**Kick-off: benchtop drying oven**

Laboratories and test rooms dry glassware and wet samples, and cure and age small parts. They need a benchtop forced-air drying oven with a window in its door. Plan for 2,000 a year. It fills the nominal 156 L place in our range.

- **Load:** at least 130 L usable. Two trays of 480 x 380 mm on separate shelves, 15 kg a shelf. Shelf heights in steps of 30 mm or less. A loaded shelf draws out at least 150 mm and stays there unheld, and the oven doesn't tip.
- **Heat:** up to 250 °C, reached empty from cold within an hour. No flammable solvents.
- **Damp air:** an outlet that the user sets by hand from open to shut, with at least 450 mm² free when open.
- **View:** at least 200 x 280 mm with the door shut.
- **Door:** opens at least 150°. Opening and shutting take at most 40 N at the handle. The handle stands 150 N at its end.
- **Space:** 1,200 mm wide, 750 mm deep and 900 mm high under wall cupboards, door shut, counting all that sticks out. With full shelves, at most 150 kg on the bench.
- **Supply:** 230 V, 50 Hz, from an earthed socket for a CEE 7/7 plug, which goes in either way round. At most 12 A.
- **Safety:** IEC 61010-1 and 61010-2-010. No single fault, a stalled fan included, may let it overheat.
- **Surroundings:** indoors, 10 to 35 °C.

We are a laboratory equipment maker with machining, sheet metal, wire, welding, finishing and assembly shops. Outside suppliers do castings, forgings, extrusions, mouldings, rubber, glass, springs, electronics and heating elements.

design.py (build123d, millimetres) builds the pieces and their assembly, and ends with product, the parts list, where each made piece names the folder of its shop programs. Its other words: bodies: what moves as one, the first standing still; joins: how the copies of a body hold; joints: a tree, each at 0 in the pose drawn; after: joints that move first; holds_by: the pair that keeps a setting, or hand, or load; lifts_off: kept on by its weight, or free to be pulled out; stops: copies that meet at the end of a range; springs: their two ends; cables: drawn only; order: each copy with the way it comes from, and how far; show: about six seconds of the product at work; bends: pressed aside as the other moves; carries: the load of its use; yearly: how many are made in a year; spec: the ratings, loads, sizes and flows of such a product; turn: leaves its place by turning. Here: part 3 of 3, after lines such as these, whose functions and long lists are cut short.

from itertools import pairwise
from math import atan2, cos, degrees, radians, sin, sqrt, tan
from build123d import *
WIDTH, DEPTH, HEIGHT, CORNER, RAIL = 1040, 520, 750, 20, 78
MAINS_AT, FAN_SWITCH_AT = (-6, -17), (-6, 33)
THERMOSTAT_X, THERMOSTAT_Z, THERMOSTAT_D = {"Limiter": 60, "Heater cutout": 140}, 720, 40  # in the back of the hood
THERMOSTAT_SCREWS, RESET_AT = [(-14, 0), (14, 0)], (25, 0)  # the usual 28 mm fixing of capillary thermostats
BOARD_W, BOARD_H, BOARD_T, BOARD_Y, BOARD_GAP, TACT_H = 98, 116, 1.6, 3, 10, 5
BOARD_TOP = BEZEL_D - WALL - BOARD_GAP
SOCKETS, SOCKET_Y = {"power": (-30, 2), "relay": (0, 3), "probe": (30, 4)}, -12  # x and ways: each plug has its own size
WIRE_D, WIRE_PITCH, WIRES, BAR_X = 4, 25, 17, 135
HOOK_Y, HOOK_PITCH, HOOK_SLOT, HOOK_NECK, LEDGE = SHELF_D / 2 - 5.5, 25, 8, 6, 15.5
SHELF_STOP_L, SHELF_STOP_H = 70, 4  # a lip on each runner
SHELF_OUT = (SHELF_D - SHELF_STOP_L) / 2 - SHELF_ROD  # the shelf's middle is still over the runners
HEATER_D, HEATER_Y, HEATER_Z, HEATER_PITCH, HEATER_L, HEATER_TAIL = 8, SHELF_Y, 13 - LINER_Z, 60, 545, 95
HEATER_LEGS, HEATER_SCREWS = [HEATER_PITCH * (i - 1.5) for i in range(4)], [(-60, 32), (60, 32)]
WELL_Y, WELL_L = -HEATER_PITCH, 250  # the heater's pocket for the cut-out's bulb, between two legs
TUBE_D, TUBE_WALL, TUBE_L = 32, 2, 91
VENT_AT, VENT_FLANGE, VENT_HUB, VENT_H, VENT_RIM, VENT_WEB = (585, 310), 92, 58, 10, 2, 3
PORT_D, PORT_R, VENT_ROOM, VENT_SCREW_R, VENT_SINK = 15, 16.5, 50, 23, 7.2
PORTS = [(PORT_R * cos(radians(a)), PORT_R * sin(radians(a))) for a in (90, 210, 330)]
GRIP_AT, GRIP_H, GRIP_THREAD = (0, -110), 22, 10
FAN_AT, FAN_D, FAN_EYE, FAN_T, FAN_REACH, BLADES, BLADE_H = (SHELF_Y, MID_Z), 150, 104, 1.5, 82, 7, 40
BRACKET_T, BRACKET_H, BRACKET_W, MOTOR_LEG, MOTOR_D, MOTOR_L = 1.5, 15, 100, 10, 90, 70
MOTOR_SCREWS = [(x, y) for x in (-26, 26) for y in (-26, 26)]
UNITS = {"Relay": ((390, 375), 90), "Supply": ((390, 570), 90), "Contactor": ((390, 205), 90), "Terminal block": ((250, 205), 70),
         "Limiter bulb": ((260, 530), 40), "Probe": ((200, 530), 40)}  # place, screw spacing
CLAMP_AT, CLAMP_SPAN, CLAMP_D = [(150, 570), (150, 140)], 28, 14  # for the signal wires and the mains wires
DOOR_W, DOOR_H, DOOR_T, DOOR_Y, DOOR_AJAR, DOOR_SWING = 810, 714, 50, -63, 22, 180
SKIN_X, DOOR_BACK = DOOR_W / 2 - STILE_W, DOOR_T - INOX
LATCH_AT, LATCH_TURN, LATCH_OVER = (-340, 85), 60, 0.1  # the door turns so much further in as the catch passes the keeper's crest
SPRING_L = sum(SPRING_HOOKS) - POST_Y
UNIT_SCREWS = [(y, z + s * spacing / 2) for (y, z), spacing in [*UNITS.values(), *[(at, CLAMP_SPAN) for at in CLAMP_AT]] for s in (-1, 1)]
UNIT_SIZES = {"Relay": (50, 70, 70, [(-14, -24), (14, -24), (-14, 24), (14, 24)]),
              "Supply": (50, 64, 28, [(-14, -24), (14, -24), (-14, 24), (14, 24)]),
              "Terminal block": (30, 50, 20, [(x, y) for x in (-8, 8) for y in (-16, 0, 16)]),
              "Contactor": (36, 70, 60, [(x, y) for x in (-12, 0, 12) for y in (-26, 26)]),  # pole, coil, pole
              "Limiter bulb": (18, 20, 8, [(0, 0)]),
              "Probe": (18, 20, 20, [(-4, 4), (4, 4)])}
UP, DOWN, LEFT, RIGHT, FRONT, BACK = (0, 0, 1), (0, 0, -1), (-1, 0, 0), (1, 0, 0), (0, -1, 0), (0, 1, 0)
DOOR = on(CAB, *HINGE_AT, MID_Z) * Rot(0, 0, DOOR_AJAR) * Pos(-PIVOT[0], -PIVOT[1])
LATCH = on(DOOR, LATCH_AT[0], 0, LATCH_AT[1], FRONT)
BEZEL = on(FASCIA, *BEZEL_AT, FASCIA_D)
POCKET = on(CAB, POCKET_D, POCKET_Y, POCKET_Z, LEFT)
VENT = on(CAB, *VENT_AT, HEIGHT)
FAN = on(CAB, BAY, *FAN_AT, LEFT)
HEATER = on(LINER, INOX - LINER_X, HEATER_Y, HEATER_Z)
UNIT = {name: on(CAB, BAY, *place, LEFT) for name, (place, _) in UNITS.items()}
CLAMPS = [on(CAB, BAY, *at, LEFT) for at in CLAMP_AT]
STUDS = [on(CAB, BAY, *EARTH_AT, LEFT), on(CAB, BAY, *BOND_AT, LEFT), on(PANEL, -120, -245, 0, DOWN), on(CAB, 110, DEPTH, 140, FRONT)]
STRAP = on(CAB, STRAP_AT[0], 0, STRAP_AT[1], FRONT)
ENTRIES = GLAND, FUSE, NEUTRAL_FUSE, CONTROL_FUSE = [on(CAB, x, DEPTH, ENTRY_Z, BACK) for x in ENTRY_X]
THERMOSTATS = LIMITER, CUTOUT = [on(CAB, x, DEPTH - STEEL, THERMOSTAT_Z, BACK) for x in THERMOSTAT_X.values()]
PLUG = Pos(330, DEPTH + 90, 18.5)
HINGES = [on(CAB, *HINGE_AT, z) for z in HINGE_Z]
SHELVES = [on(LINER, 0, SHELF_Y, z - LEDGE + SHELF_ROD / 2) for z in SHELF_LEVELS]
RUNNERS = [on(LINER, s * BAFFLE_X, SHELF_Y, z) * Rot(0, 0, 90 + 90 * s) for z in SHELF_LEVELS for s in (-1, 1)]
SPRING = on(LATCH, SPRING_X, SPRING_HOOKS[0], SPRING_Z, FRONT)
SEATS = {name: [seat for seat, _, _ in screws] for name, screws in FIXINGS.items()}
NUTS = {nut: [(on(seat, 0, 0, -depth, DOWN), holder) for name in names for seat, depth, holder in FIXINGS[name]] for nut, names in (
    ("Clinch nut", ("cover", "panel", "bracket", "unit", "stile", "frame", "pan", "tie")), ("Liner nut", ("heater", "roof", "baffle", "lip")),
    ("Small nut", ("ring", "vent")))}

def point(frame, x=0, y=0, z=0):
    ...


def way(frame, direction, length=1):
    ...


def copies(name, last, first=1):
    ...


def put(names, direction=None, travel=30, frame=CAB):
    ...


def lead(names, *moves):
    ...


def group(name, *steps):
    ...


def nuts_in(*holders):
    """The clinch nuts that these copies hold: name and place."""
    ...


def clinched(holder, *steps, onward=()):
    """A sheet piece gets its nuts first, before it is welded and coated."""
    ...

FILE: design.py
def earthed(i, direction):
    return [put(f"Earth {part}-{i}", direction) for part in ("stud", "washer", "nut")]


def made(material, finish, *names):
    return {n: {"folder": n.lower().replace(" ", "_"), "material": material, "finish": finish} for n in names}


def bought(what, *names, **more):
    return {n: {"bought": what, **more} for n in names}


def thread(male, d, pitch, start, end):
    return {"male": male, "d": d, "pitch": pitch, "from": list(start), "to": list(end)}

def terminal(name, i):
    _, _, height, terminals = UNIT_SIZES[name]
    return point(UNIT[name], *terminals[i], height + 3), LEFT


def socket(name, pin):
    x, ways = SOCKETS[name]
    return point(BEZEL, x + 2.5 * (pin - (ways - 1) / 2), SOCKET_Y, BOARD_TOP - BOARD_T), BACK


def thermostat(place, x):
    return point(place, x, 0, -THERMOSTAT_D - 3), FRONT


def cable(colour, d, start, end, *through):
    """A wire that leaves and enters its two terminals square."""
    ends = [start, *through, (end[0], [-v for v in end[1]])]
    return {"d": d, "finish": f"{colour} rubber", "through": [["cabinet", p, list(direction)] for p, direction in ends]}


def capillary(metal, start, end):
    return cable("", 1.5, start, end) | {"finish": metal}


def mains_tab(x, y):
    return point(POCKET, MAINS_AT[0] + 6 * x, MAINS_AT[1] + 8 * y, -29), RIGHT


def fan_tab(y):
    return point(POCKET, FAN_SWITCH_AT[0], FAN_SWITCH_AT[1] + 3.5 * y, -17), RIGHT


def motor_lead(x):
    return point(FAN, 10 * x, -30, BRACKET_H + MOTOR_LEG + MOTOR_L), LEFT


def heater_tail(i):
    return point(HEATER, -HEATER_TAIL, HEATER_LEGS[i], 0), LEFT


def stud(i):
    return point(STUDS[i], z=7), way(STUDS[i], UP)


def clamped(clamp, i, direction=FRONT):
    return point(CLAMPS[clamp] * Pos(0, 0, CLAMP_D / 2 + 0.5) * Rot(60 * i, 0, 0), z=3), direction


def fuse_tab(holder, side=False):
    return (point(holder, 0, -6.5, -30), UP) if side else (point(holder, z=-50), FRONT)


CORD_END = point(GLAND, 0, 0, -30), FRONT
LIVE, NEUTRAL = ([terminal("Terminal block", i) for i in poles] for poles in ((0, 1, 2), (3, 4, 5)))
CABLES = [  # ring terminals, sleeved push-ons, ferrules and the board's three plugs are not drawn
    cable("black", 9, (point(PLUG), LEFT), (CORD_END[0], BACK), (point(GLAND, 0, 0, 30), FRONT)),  # cord, 3 x 1.5 mm2
    cable("green-yellow", 3, CORD_END, stud(0)),  # the cord's earth has a stud to itself; the bonds share the next one
    cable("green-yellow", 3, stud(1), stud(2)),
    cable("green-yellow", 3, stud(1), stud(3)),
    cable("green-yellow", 3, stud(1), motor_lead(0)),
    cable("green-yellow", 3, stud(1), (point(HEATER, 15 - HEATER_TAIL, HEATER_LEGS[3], HEATER_D / 2), UP)),  # sheath and liner, by a clip
    {"d": 2.5, "finish": "green-yellow rubber", "through": [  # the door's strap hangs in a loop behind the hinge stile
        ["cabinet", point(STRAP, z=3.5), list(DOWN)], ["cabinet", point(STRAP, 10, -100, 5), list(RIGHT)], ["door", point(SEATS["frame"][7], 0, 4, 2), list(UP)]]},
    cable("brown", 3, CORD_END, fuse_tab(FUSE)),  # the plug goes in either way round, so both poles are fused and switched
    cable("blue", 3, CORD_END, fuse_tab(NEUTRAL_FUSE)),
    cable("blue", 3, fuse_tab(NEUTRAL_FUSE, True), mains_tab(1, -1), clamped(1, 0)),
    cable("brown", 3, fuse_tab(FUSE, True), mains_tab(-1, -1), clamped(1, 1)),
    cable("brown", 3, mains_tab(-1, 1), LIVE[0], clamped(1, 2, BACK)),
    cable("blue", 3, mains_tab(1, 1), NEUTRAL[0], clamped(1, 3, BACK)),
    cable("brown", 3, LIVE[1], terminal("Contactor", 0)),  # heater circuit, in glass-braided silicone; the contactor breaks both poles
    cable("brown", 3, terminal("Contactor", 1), thermostat(CUTOUT, -12)),
    cable("brown", 3, thermostat(CUTOUT, 12), terminal("Relay", 1)),
    cable("brown", 3, terminal("Relay", 0), heater_tail(3)),
    cable("blue", 3, heater_tail(0), terminal("Contactor", 5)),
    cable("blue", 3, terminal("Contactor", 4), NEUTRAL[1]),
    cable("brown", 3, LIVE[2], fuse_tab(CONTROL_FUSE)),
    cable("brown", 2, fuse_tab(CONTROL_FUSE, True), terminal("Supply", 0)),  # the controller and its alarm stay on whatever has tripped
    cable("brown", 2, terminal("Supply", 0), fan_tab(-1), clamped(1, 4)),
    cable("brown", 2, fan_tab(1), motor_lead(-1), clamped(1, 5, BACK)),
    cable("blue", 2, motor_lead(1), terminal("Supply", 1)),
    cable("blue", 2, NEUTRAL[2], terminal("Supply", 1)),
    # The contactor's coil is fed through the fan switch, the motor's thermal protector and the limiter: any of them stops the heat
    cable("brown", 2, motor_lead(2), thermostat(LIMITER, -12)),
    cable("brown", 2, thermostat(LIMITER, 12), terminal("Contactor", 3)),
    cable("blue", 2, terminal("Contactor", 2), NEUTRAL[2]),
    capillary("copper", thermostat(LIMITER, 25), terminal("Limiter bulb", 0)),
    # The cut-out's bulb, at the pocket's far end, stands in the heater's radiation and runs far hotter than the air; it is not drawn
    capillary("stainless steel", thermostat(CUTOUT, 25), (point(HEATER, 10 - HEATER_TAIL, WELL_Y), LEFT)),
    cable("red", 1.5, terminal("Supply", 2), socket("power", 0), clamped(0, 0)),
    cable("black", 1.5, terminal("Supply", 3), socket("power", 1), clamped(0, 1)),
    cable("red", 1.5, terminal("Relay", 2), socket("relay", 0), clamped(0, 2)),
    cable("black", 1.5, terminal("Relay", 3), socket("relay", 1), clamped(0, 3)),
    cable("white", 1.5, terminal("Probe", 0), socket("probe", 0), clamped(0, 4)),
    cable("red", 1.5, terminal("Probe", 1), socket("probe", 1), clamped(0, 5)),
]

WHITE, GREY, BRIGHT = "#f2f2f6 paint", "#3b4052 paint", "stainless steel"
A2 = {"material": "stainless steel 304", "finish": BRIGHT}
WOOLS = {"Top wool": 2400, "Left wool": 1500, "Right wool": 1900, "Rear wool": 1350, "Door wool": 1500}  # grams
HOLDERS = sorted({holder for nuts in NUTS.values() for _, holder in nuts})
SHELF_WIRES = [copies("Shelf wire", WIRES * (i + 1), WIRES * i + 1) for i in (0, 1)]
SHELF_BARS = [copies("Shelf bar", 2 * i + 2, 2 * i + 1) for i in (0, 1)]
MOTOR = "oven fan motor 230 V 40 W 2800 rpm, class H, long shaft with heat slinger, thermal protector with a lead from its load side"
MAINS = "rocker switch, 2 poles, 250 V 16 A, lit, for a 22 x 30 cut-out"
THERMOSTAT = {"material": "steel", "finish": "zinc steel", "grams": 100,
              "threads": [thread(False, 4, 0.7, (x, y, 0), (x, y, -7)) for x, y in THERMOSTAT_SCREWS]}
SHOULDER = -BRACKET_H - FAN_REACH

product = {
    "name": "Laboratory drying oven, 156 L",
    "yearly": 2000,
    "pieces": {
        **made("steel DC01", WHITE, "Base", "Hood", "Left side", "Right side", "Partition", "Switch pocket", "Foot rail", "Latch post",
               "Rear cover", "Service panel", "Latch stile", "Hinge stile", "Motor rail", "Door frame"),
        **made("steel DC01", GREY, "Door skin"),
        **made("structural steel S355", WHITE, "Hinge post", "Pivot plate", "Latch plate"),
        **made("structural steel S355", GREY, "Lower hinge plate", "Upper hinge plate"),
        **made("mild steel S235", "zinc steel", "Keeper", "Bench bracket"),
        **made("stainless steel 304", BRIGHT, "Liner wrap", "Liner back", "Mouth ring", "Fan baffle", "Outlet baffle", "Floor plate", "Runner",
               "Shelf frame", "Shelf bar", "Shelf wire", "Heater rest", "Air tube", "Vent body", "Motor bracket", "Impeller", "Inner pan",
               "Duct wall", "Inlet tube", "Vent flange", "Vent lever", "Glazing frame",
               "Short spacer", "Long spacer", "Latch spring", "Baffle seat", "Impeller ring", "Window pillar"),  # wire is hard drawn
        **made("stainless steel 420", BRIGHT, "Pivot pin", "Spindle", "Catch", "Spring post"),
        **made("phosphor bronze", "bronze", "Bush"),
        **made("aluminium 6061-T6", "aluminium", "Vent cap"),
        **made("zinc", "#465069 paint", "Handle"),
        **made("ABS V0", "#454859 plastic", "Fascia", "Bezel"),
        **made("silicone", "#1f3f9a plastic", "Keypad"),
        **made("foam", "black rubber", "Window gasket"),  # soft closed-cell high-temperature silicone sponge, 315 C
        **made("rubber EPDM", "black rubber", "Foot"),
        **made("FR4", "green plastic", "Board"),
        **bought("ISO7045 M4x6", "Cover screw", "Panel screw", "Bracket screw", "Unit screw", "Stile screw", "Frame screw", "Thermostat screw"),
        **bought("ISO7045 M4x6", "Heater screw", "Roof screw", "Baffle screw", "Floor screw", "Lip screw", **A2),
        **bought("ISO7045 M4x10", "Window screw", **A2),
        **bought("ISO7045 M4x30", "Pan screw", **A2),
        **bought("large washer ISO 7093 M4", "Pan washer", **A2),
        **bought("steatite shoulder bush 12 x 20, spigot 6, bore 4.5", "Pan post", material="ceramic", finish="#e6e2d6 plastic"),
        **bought("steatite shoulder bush 8.5 x 1, spigot 5.5 x 4, bore 3.2", "Ring bush", material="ceramic", finish="#e6e2d6 plastic"),
        **bought("TAPPING 4.2x13", "Fascia screw"),
        **bought("TAPPING 2.9x9.5", "Bezel screw", "Board screw"),
        **bought("ISO7045 M3x10", "Ring screw", **A2),
        **bought("ISO7045 M3x4", "Lever screw", **A2),
        **bought("ISO10642 M3x16", "Vent screw", **A2),
        **bought("CLINCH M4", "Clinch nut"),
        **bought("CLINCH M4", "Liner nut", **A2),  # nuts and standoffs in the liner are of the hardened grade for stainless sheet
        **bought("CLINCH M3", "Small nut"),
        **bought("ISO7045 M4x8", "Motor screw", "Strap screw", "Grip screw", "Tie screw", **A2),
        **bought("ISO4762 M5x12", "Keeper screw", **A2),
        **bought("ISO7380 M5x30", "Lower hinge screw", **A2),  # hinge and stop screws go in with thread locker
        **bought("ISO7380 M5x20", "Upper hinge screw", **A2),
        **bought("ISO4762 M8x12", "Stop screw"),
        **bought("ISO4762 M8x25", "Foot screw"),
        **bought("ISO7089 M8", "Foot washer"),
        **bought("ISO7089 M6", "Fan washer", **A2),
        **bought("toothed lock washer DIN 6798 M5", "Earth washer", material="spring steel", finish="zinc steel"),
        **bought("toothed lock washer DIN 6798 M4", "Lock washer", material="spring steel", finish="zinc steel"),
        **bought("spacer sleeve 11 x 8.4 x 12", "Foot sleeve", material="steel", finish="zinc steel"),
        **bought("all-metal lock nut DIN 980 M6", "Fan nut", **A2, threads=[thread(False, 6, 1, (0, 0, 0), (0, 0, 6))]),
        **bought("all-metal lock nut DIN 980 M5", "Keeper nut", **A2, threads=[thread(False, 5, 0.8, (0, 0, 0), (0, 0, 5))]),
        **bought("ISO4035 M6", "Cap nut", **A2),
        **bought("ISO4032 M5", "Earth nut"),
        **bought("weld stud ISO 13918 M5x12", "Earth stud", material="mild steel S235", finish="steel", threads=[thread(True, 5, 0.8, (0, 0, 1), (0, 0, 12))]),
        **bought("STANDOFF M4x25", "Standoff", **A2),
        **bought("DIN137 M8", "Wave washer", **A2),  # form A, 0.5 thick, in a gap of 0.9
        **bought("grooved pin ISO 8740 8x26", "Stop pin", material="steel", finish="zinc steel"),
        **bought("grooved pin ISO 8740 5x26", "Cross pin", material="steel", finish="zinc steel"),
        **bought("grooved pin with neck DIN 1469 5x16", "Spring anchor", material="steel", finish="zinc steel"),
        **bought("diaphragm grommet for a 38 hole, high-temperature silicone, 315 C", "Tube grommet", material="silicone", finish="#8a3b2a rubber"),
        **bought("diaphragm grommet for a 14 hole, high-temperature silicone, 315 C", "Stem grommet", material="silicone", finish="#8a3b2a rubber"),
        **bought("grommet edge strip for 1.2 sheet", "Edge strip", material="rubber EPDM", finish="black rubber"),
        **bought("saddle cable clamp, 10 mm", "Cable clamp", material="PA6 V0", finish="white plastic"),
        **bought("GLAND M16", "Gland"),
        **bought("SWITCH rocker", "Fan switch"),
        **bought("weld nut DIN 929 M8", "Weld nut", material="mild steel S235", finish="steel", threads=[thread(False, 8, 1.25, (0, 0, 5.6), (0, 0, -0.9))]),
        **bought("gland lock nut M16x1.5", "Lock nut", material="PA6", finish="black plastic", threads=[thread(False, 16, 1.5, (0, 0, 0), (0, 0, 5))]),
        **bought("shoulder screw DIN 923 M6x4", "Cap screw", material="stainless steel 304", finish=BRIGHT, threads=[thread(True, 6, 1, (0, 0, 0), (0, 0, -9))]),
        **{n: {"bought": f"mineral wool slab, 600 C, cut to size ({n.lower()})", "material": "mineral wool", "finish": "#c9b86a felt", "grams": g}
           for n, g in WOOLS.items()},
        **bought("calcium silicate slab, 1000 C, 1 MPa, cut to size", "Bottom slab", material="calcium silicate", finish="#e6e2d6 paint", grams=6800),
        **bought("oven door seal, high-temperature silicone profile, 315 C, 0.1 N/mm at 25%, joined", "Door gasket", material="silicone", finish="#4a4643 rubber"),
        **bought("glass-fibre tape 1.5 mm, 550 C", "Window tape", material="glass-fibre fabric", finish="grey fabric", grams=60),
        **bought("glass-fibre tape 15 x 3, 550 C, cut and punched", "Thermal break", material="glass-fibre fabric", finish="grey fabric", grams=70),
        **bought("black glass-fibre stove tape 25 x 6, 550 C", "Reveal tape", material="glass-fibre fabric", finish="black fabric", grams=90),
        **bought("square glass-fibre rope 10 mm, 550 C", "Pan rope", material="glass-fibre fabric", finish="grey fabric", grams=130),
        **bought("microporous insulating board 10 mm, 1000 C, sewn in glass cloth", "Latch board", material="glass-fibre fabric", finish="grey fabric", grams=20),
        **bought("toughened heat-reflecting oven glass 274 x 342 x 5", "Pane", material="glass", finish="clear"),
        **bought("tubular air heater 230 V 2300 W, 8 mm, with flange, flange gasket and a pocket for the cut-out's bulb", "Heater",
                 material="stainless steel 304", finish="blackened steel", grams=700),
        **bought(MOTOR, "Motor", material="steel", finish="zinc steel", grams=1600,
                 threads=[thread(False, 4, 0.7, (x, y, 0), (x, y, MOTOR_LEG)) for x, y in MOTOR_SCREWS]),
        **bought(MOTOR, "Motor shaft", material="stainless steel 304", finish=BRIGHT, threads=[thread(True, 6, 1, (0, 0, SHOULDER - FAN_T), (0, 0, SHOULDER - 12))]),
        **bought("solid state relay 250 V 25 A, input 3 to 32 V, on its heat sink", "Relay", material="aluminium", finish="black plastic", grams=300),
        **bought("enclosed power supply 230 V to 5 V 15 W, fused", "Supply", material="aluminium", finish="aluminium", grams=130),
        **bought("terminal block 2 x 3 ways, 250 V 25 A", "Terminal block", material="ceramic", finish="white plastic", grams=60),

        **bought("contactor, 2 poles, 250 V 25 A, coil 230 V", "Contactor", material="PA6 V0", finish="grey plastic", grams=150),
        **bought("capillary safety thermostat, settable 50 to 310 C, manual reset, 250 V 16 A", "Limiter", **THERMOSTAT),
        **bought("capillary thermal cut-out, fixed at 520 C, stainless bulb and capillary, manual reset, 250 V 16 A", "Heater cutout", **THERMOSTAT),
        **bought("capillary bulb 6 mm in a flanged holder", "Limiter bulb", **A2, grams=40),
        **bought("dial knob for a 6 mm D spindle", "Limiter knob", material="PA6", finish="black plastic"),
        **bought("phenolic knob 20 x 22 with M4 insert", "Vent grip", material="bakelite", finish="black plastic",
                 threads=[thread(False, 4, 0.7, (0, 0, 0), (0, 0, GRIP_THREAD))]),
        **bought("temperature sensor Pt100, 6 mm stem, 400 C, with flange", "Probe", material="stainless steel 304", finish=BRIGHT, grams=60),
        **bought(MAINS, "Mains switch", material="PA6", finish="black plastic"),
        **bought(MAINS, "Mains rocker", material="PC", finish="#0c8a55 plastic"),
        **bought("panel fuse holder M16 with fuse 15 A, 6 x 32", "Fuse holder", material="bakelite", finish="black plastic",
                 threads=[thread(True, 16, 1.5, (0, 0, 0), (0, 0, -12))]),
        **bought("panel fuse holder M16 with fuse 2 A slow, 6 x 32", "Control fuse holder", material="bakelite", finish="black plastic",
                 threads=[thread(True, 16, 1.5, (0, 0, 0), (0, 0, -12))]),
        **bought("mains plug CEE 7/7, 16 A, earthed", "Plug", material="PVC", finish="black plastic", grams=60),
        **bought("backlit LCD module, two rows, I2C, 5 V", "Display", material="glass", finish="black plastic", grams=45),
        **bought("circuit assembly, the oven's load", "Sample", material="FR4", finish="#1d6b5c plastic", grams=200, prop=True),
    },
    "bodies": {
        "cabinet": [],
        "door": ["Door skin-1", "Latch stile-1", "Hinge stile-1", "Inner pan-1", "Door wool-1", "Window tape-1", "Latch plate-1", "Spring post-1", "Stop screw-1",
                 "Latch spring-1", "Door frame-1", "Glazing frame-1", "Reveal tape-1", "Pan rope-1", "Latch board-1", *copies("Frame screw", 12), *copies("Bush", 3),
                 *[c for n in ("Stile screw", "Pan screw", "Pan washer", "Pan post") for c in copies(n, 6)], *copies("Window gasket", 4),
                 *copies("Window pillar", 10), *copies("Window screw", 10), *[n for n, _ in nuts_in("Door skin-1", "Latch stile-1", "Hinge stile-1")],
                 *[c for n in ("Pivot plate", "Short spacer", "Long spacer", "Pane", "Stop pin") for c in copies(n, 2)]],
        "handle": ["Handle-1", "Spindle-1", "Catch-1", "Spring anchor-1", "Cross pin-1"],
        "fan": ["Motor shaft-1", "Impeller-1", "Impeller ring-1", "Fan washer-1", "Fan nut-1"],
        "cap": ["Vent cap-1", "Vent lever-1", *copies("Lever screw", 2), "Vent grip-1", "Grip screw-1"],
        "rocker": ["Mains rocker-1"],
        "lower shelf": ["Shelf frame-1", *SHELF_BARS[0], *SHELF_WIRES[0], "Sample-1"],
        "upper shelf": ["Shelf frame-2", *SHELF_BARS[1], *SHELF_WIRES[1]],
    },
    "joins": [
        # TIG: a tight seam round the liner, and stitches that melt the thick plates' edges onto the sheet, which is dressed before coating
        ["Switch pocket-1", "Left side-1", "weld"], *[["Hinge post-1", c, "weld"] for c in ("Base-1", "Right side-1", "Hood-1")],
        ["Liner back-1", "Liner wrap-1", "weld"], ["Mouth ring-1", "Liner wrap-1", "weld"], ["Mouth ring-1", "Liner back-1", "weld"],
        ["Heater rest-1", "Liner wrap-1", "weld"], ["Air tube-1", "Vent flange-1", "weld"], ["Air tube-2", "Motor bracket-1", "weld"],
        ["Latch plate-1", "Latch stile-1", "weld"], ["Impeller ring-1", "Impeller-1", "weld"], ["Inlet tube-1", "Liner back-1", "weld"],
        *[[c, "Fan baffle-1", "weld"] for c in copies("Duct wall", 2)],
        *[[c, "Glazing frame-1", "weld"] for c in copies("Window pillar", 10)],
        *[[c, "Hinge stile-1", "weld"] for c in copies("Pivot plate", 2)],
        *[[a, b, "weld"] for a in copies("Short spacer", 2) for b in copies("Long spacer", 2)],
        # spot, projection and stud welds
        *[[wall, rail, "weld"] for wall in ("Left side-1", "Right side-1") for rail in ("Base-1", "Hood-1")],
        *[[inner, c, "weld"] for inner in ("Partition-1", "Latch post-1") for c in ("Base-1", "Left side-1", "Hood-1")],
        *[[c, "Partition-1", "weld"] for c in copies("Motor rail", 2)],
        *[[c, "Liner wrap-1", "weld"] for c in copies("Baffle seat", 4)],
        *[[f"Earth stud-{i + 1}", c, "weld"] for i, c in enumerate(("Partition-1", "Partition-1", "Service panel-1", "Rear cover-1"))],
        *[[c, "Base-1", "weld"] for c in copies("Foot rail", 2)],
        *[[f"Weld nut-{i + 1}", f"Foot rail-{i // 2 + 1}", "weld"] for i in range(4)],
        *[[c, f"Shelf frame-{i + 1}", "weld"] for i in (0, 1) for c in SHELF_BARS[i] + SHELF_WIRES[i]],
        # press fits and the rest
        ["Pivot pin-1", "Lower hinge plate-1", "press"], ["Pivot pin-2", "Upper hinge plate-1", "press"],
        *[[f"Bush-{i}", f"Pivot plate-{i}", "press"] for i in (1, 2)],
        *[[c, "Latch plate-1", "press"] for c in ("Bush-3", "Stop pin-1", "Stop pin-2", "Spring post-1")],
        *[[c, "Liner wrap-1", "press"] for c in copies("Standoff", 2)],
        *[[name, holder, "press"] for holder in HOLDERS for name, _ in nuts_in(holder)],
        ["Catch-1", "Spindle-1", "press"], ["Cross pin-1", "Spindle-1", "press"], ["Cross pin-1", "Handle-1", "press"], ["Limiter knob-1", "Limiter-1", "press"],
        ["Spring anchor-1", "Catch-1", "press"],
        ["Display-1", "Board-1", "solder"], ["Door gasket-1", "Mouth ring-1", "snap"], ["Edge strip-1", "Left side-1", "snap"],
        ["Tube grommet-1", "Liner back-1", "snap"], *[[c, "Liner wrap-1", "snap"] for c in ("Tube grommet-2", *copies("Stem grommet", 2))],
        ["Mains switch-1", "Switch pocket-1", "snap"], ["Fan switch-1", "Switch pocket-1", "snap"],
        *[[f"Runner-{i + 1}", ("Fan baffle-1", "Outlet baffle-1")[i % 2], "rests"] for i in range(4)],  # they hang by their hooks
        ["Bottom slab-1", "Base-1", "rests"], ["Liner wrap-1", "Bottom slab-1", "rests"],
        *[["Sample-1", SHELF_WIRES[0][i], "rests"] for i in (1, 4)],
    ],

    "joints": [
        {"name": "door", "type": "hinge", "on": "cabinet", "moves": "door", "at": point(HINGES[0]), "axis": UP,
         "range": [-DOOR_AJAR - LATCH_OVER, DOOR_SWING - DOOR_AJAR], "after": {"handle": LATCH_TURN}},
        {"name": "handle", "type": "hinge", "on": "door", "moves": "handle", "at": point(LATCH), "axis": way(LATCH, UP), "range": [0, LATCH_TURN]},
        {"name": "fan", "type": "hinge", "on": "cabinet", "moves": "fan", "at": point(FAN), "axis": RIGHT},
        {"name": "vent", "type": "hinge", "on": "cabinet", "moves": "cap", "at": point(VENT), "axis": UP, "holds_by": ["Wave washer-1", "Vent cap-1"]},
        {"name": "mains", "type": "hinge", "on": "cabinet", "moves": "rocker", "at": point(POCKET, *MAINS_AT), "axis": way(POCKET, RIGHT),
         "range": [0, 20], "holds_by": ["Mains switch-1", "Mains rocker-1"]},
        *[{"name": name, "type": "slide", "on": "cabinet", "moves": name, "at": point(place), "axis": FRONT, "range": [-9, SHELF_OUT],
           "lifts_off": True, "after": {"door": 90}} for name, place in zip(("lower shelf", "upper shelf"), SHELVES)],  # they only rest in the runners
    ],
    "stops": [
        {"joint": "door", "at": -DOOR_AJAR - LATCH_OVER, "between": ["Inner pan-1", "Door gasket-1"]},  # latched, the bead is 25% squeezed
        {"joint": "door", "at": DOOR_SWING - DOOR_AJAR, "between": ["Stop screw-1", "Lower hinge plate-1"]},
        {"joint": "handle", "at": 0, "between": ["Catch-1", "Stop pin-1"]},
        {"joint": "handle", "at": LATCH_TURN, "between": ["Catch-1", "Stop pin-2"]},
        *[{"joint": name, "at": SHELF_OUT, "between": [f"Shelf frame-{i + 1}", f"Runner-{2 * i + 1}"]} for i, name in enumerate(("lower shelf", "upper shelf"))],
    ],
    "bends": [["Door gasket-1", "Inner pan-1"]],
    "springs": [{"copy": "Latch spring-1", "from": ["handle", point(SPRING)], "to": ["door", point(SPRING, z=SPRING_L)]}],
    "cables": CABLES,
    "order": [  # each weldment is coated or passivated after its last weld, and the bay is wired before its covers go on
        *clinched("Base-1")["steps"], put(copies("Foot rail", 2), UP, 100), put(copies("Weld nut", 4), UP, 100),
        clinched("Partition-1", put(copies("Earth stud", 2), LEFT), put(copies("Motor rail", 2), RIGHT)), put("@partition", UP, 100),
        clinched("Left side-1", put("Switch pocket-1", RIGHT), put("Latch post-1", BACK)), put("@left side", UP, 700),
        clinched("Right side-1"), put("@right side", UP), put("Hinge post-1", UP, 100), clinched("Hood-1"), put("@hood", UP, 100),
        put(copies("Earth washer", 2), LEFT), put(copies("Earth nut", 2), LEFT),
        put(copies("Foot", 4), DOWN), put(copies("Foot sleeve", 4), DOWN, 50), put(copies("Foot washer", 4), DOWN), put(copies("Foot screw", 4), DOWN, 50),
        put("Keeper-1", BACK, 90), put("Keeper screw-1", FRONT), put("Keeper nut-1", BACK), put("Edge strip-1", FRONT),
        group("board", put("Board-1"), put("Display-1", FRONT)),
        group("controller", put("Bezel-1"), put("Keypad-1", BACK), put("@board", BACK), put(copies("Board screw", 5), BACK)),
        group("fascia", put("Fascia-1"), put("@controller", FRONT), put(copies("Bezel screw", 4), BACK)),
        put("@fascia", FRONT),
        *[lead([f"Fascia screw-{i}", f"Fascia screw-{i + 3}"], (0, 30, 0), (0, 0, z), (0, DEPTH, 0)) for i, z in ((1, 60), (2, 10), (3, -60))],
        lead("Bottom slab-1", (0, 0, 85), (0, DEPTH, 0)), lead("Top wool-1", (0, 0, -85), (0, DEPTH, 0)),
        lead("Right wool-1", (-30, 0, 0), (0, DEPTH, 0)), put("Left wool-1", BACK, DEPTH), put("Lock washer-9", FRONT), put("Strap screw-1", FRONT),
        clinched("Liner wrap-1", put(copies("Standoff", 2), DOWN), put("Heater rest-1", UP), put(copies("Baffle seat", 4), UP),
                 clinched("Liner back-1", put("Inlet tube-1", BACK)), put("@liner back", BACK, DEPTH), put("Mouth ring-1", FRONT)),
        put("Thermal break-1", FRONT), put("@liner wrap", FRONT, DEPTH + 10),
        put(copies("Ring bush", 6), FRONT), put(copies("Ring screw", 6), FRONT), put("Rear wool-1", BACK, 130),
        put("Tube grommet-1", DOWN), put(["Tube grommet-2", *copies("Stem grommet", 2)], RIGHT),
        lead("Heater-1", (102, 0, 0), (0, 0, 40), (0, -DEPTH, 0)), put(copies("Heater screw", 2), RIGHT),
        group("motor", put("Motor bracket-1"), put("Air tube-2", RIGHT), put(["Motor-1", "Motor shaft-1"], LEFT, 140),
              put(copies("Lock washer", 4), RIGHT), put(copies("Motor screw", 4), RIGHT)),
        put("@motor", LEFT, 350), put(copies("Lock washer", 8, 5), LEFT), put(copies("Bracket screw", 4), LEFT),
        group("wheel", put("Impeller-1"), put("Impeller ring-1", RIGHT)), put("@wheel", RIGHT), put("Fan washer-1", RIGHT, 50), put("Fan nut-1", RIGHT, 50),
        group("fan baffle", put("Fan baffle-1"), put(copies("Duct wall", 2), LEFT)),
        lead("@fan baffle", (50, 0, 0), (0, 0, -4), (0, -330, 0), (-25, 0, 0), (0, -200, 0)), lead("Outlet baffle-1", (-22, 0, 0), (0, 0, -4), (0, -DEPTH, 0)),
        put(copies("Roof screw", 4), DOWN), put(copies("Baffle screw", 4), FRONT),
        lead("Floor plate-1", (0, -3, 0), (0, 0, 35), (0, -DEPTH, 0)), put(copies("Floor screw", 2) + copies("Lip screw", 2), UP),
        lead(["Limiter-1", "Heater cutout-1"], (0, -30, 0), (0, 0, -100), (0, 150, 0)), put(copies("Thermostat screw", 4), BACK), put("Limiter knob-1", BACK),
        put([f"{name}-1" for name in UNITS] + copies("Cable clamp", 2), LEFT, 350), put(copies("Unit screw", len(UNIT_SCREWS)), LEFT),
        put(["Mains switch-1", "Mains rocker-1"], LEFT, 60), put("Fan switch-1", LEFT, 60),
        put(["Gland-1", *copies("Fuse holder", 2), "Control fuse holder-1"], BACK, 60),
        lead(copies("Lock nut", 4), (0, -60, 0), (0, 0, 70), (0, 100, 0)), put("Plug-1", UP),
        group("vent", put("Vent flange-1"), put("Air tube-1", DOWN)), put("@vent", UP, 100), put("Vent body-1", UP), put(copies("Vent screw", 3), UP),
        group("cap", put("Vent cap-1"), put("Vent lever-1", UP), put(copies("Lever screw", 2), UP), put("Vent grip-1", UP), put("Grip screw-1", DOWN)),
        put("@cap", UP), put("Wave washer-1", UP), put("Cap screw-1", UP), put("Cap nut-1", DOWN, 110),
        put("Door gasket-1", FRONT),
        *[lead(f"Runner-{i + 1}", way(place, RIGHT, 30), (0, -DEPTH, 0))
          | {"turn": {"at": point(place, -0.5, 0, HOOK_NECK + 0.5), "axis": way(place, FRONT), "angle": 90}} for i, place in enumerate(RUNNERS)],
        *[step for i in (0, 1) for step in (
            group(f"shelf {i + 1}", put(f"Shelf frame-{i + 1}"), put(SHELF_BARS[i], UP), put(SHELF_WIRES[i], UP)),
            lead(f"@shelf {i + 1}", (0, 0, SHELF_STOP_H + 0.2), (0, -DEPTH, 0)))],
        put("Sample-1", UP),
        group("lower hinge", put("Lower hinge plate-1"), put("Pivot pin-1", DOWN)), put("@lower hinge", FRONT), put(copies("Lower hinge screw", 2), FRONT, 40),
        clinched("Hinge stile-1", *[lead(f"Pivot plate-{i}", (0, 0, z), way(DOOR, LEFT, 25), way(DOOR, BACK, 60)) for i, z in ((1, 15), (2, -15))],
                 put("Bush-1", DOWN), put("Bush-2", UP), put("Stop screw-1", DOWN)),
        group("spindle", put("Spindle-1"), put("Catch-1", LEFT, 60, DOOR), put("Spring anchor-1", BACK, 30, DOOR)),
        clinched("Latch stile-1", put("Latch plate-1", BACK, 60, DOOR), put(["Stop pin-1", "Stop pin-2", "Spring post-1"], BACK, 60, DOOR),
                 put("Bush-3", FRONT, 30, DOOR), put("@spindle", BACK, 90, DOOR), put("Handle-1", FRONT, 40, DOOR), put("Cross pin-1", RIGHT, 40, DOOR),
                 put("Latch spring-1", BACK, 50, DOOR)),
        group("spacer", put(copies("Short spacer", 2)), put(copies("Long spacer", 2), BACK, 40, DOOR)),
        group("pan", put("Glazing frame-1"),
              *[put(c, BACK, 60, DOOR) for c in (copies("Window pillar", 10), "Window tape-1", "Window gasket-1", "Pane-1", "Window gasket-2", "@spacer",
                                                 "Window gasket-4", "Pane-2", "Window gasket-3", "Door wool-1", "Latch board-1", "Inner pan-1", copies("Window screw", 10))]),
        clinched("Door skin-1", onward=[way(DOOR, LEFT, 2 * SKIN_X)]),
        group("door", put("@door skin"), put("@hinge stile", RIGHT, 40, DOOR),
              put("@latch stile", LEFT, 40, DOOR),
              *[lead(copies("Stile screw", i + 2, i), way(DOOR, inward, 40), way(DOOR, BACK, 60)) for i, inward in ((1, RIGHT), (4, LEFT))],
              *[put(c, BACK, 60, DOOR) for c in ("Reveal tape-1", copies("Pan post", 6), "@pan", copies("Pan washer", 6), copies("Pan screw", 6),
                                                 "Pan rope-1", "Door frame-1", copies("Frame screw", 12))]),
        lead("@door", (0, 0, 15), (0, -100, 0)),
        group("upper hinge", put("Upper hinge plate-1"), put("Pivot pin-2", UP)), put("@upper hinge", UP), put(copies("Upper hinge screw", 2), FRONT),
        group("cover", put("Rear cover-1"), *earthed(4, FRONT)), put("@cover", BACK), put(copies("Cover screw", 10), BACK),
        put(copies("Bench bracket", 2), BACK), put(copies("Tie screw", 2), BACK),
        group("panel", put("Service panel-1"), *earthed(3, RIGHT)), put("@panel", LEFT), put(copies("Panel screw", 4), LEFT),
    ],
    "show": [
        {"move": {"door": 90}, "seconds": 1}, {"move": {"upper shelf": SHELF_OUT}, "seconds": 0.6}, {"move": {"upper shelf": 0}, "seconds": 0.6},
        {"move": {"handle": LATCH_TURN}, "seconds": 0.4}, {"move": {"door": -DOOR_AJAR - LATCH_OVER}, "seconds": 1.2}, {"move": {"handle": 0}, "seconds": 0.4},
        {"move": {"door": -DOOR_AJAR, "mains": 20, "vent": 30}, "seconds": 0.4}, {"light": True, "seconds": 0.4},
        {"move": {"fan": 1440}, "seconds": 1.2, "steady": True},
    ],
    "carries": [{"on": wires, "newtons": 150} for wires in SHELF_WIRES],
    "spec": {"volts": 230, "watts": 2350, "hot": {"Heater-1": 600}, "loads": [{"joint": "handle", "newtons": 150}],
             "flows": [{"of": "air", "bar": 0, "in": point(VENT, z=7 - TUBE_L), "out": point(VENT, *PORTS[0], VENT_H + 1),
                        "open": {"vent": 0}, "shut": {"vent": 60}, "bore": PORT_D - 1}]},  # through each of the three ports
}
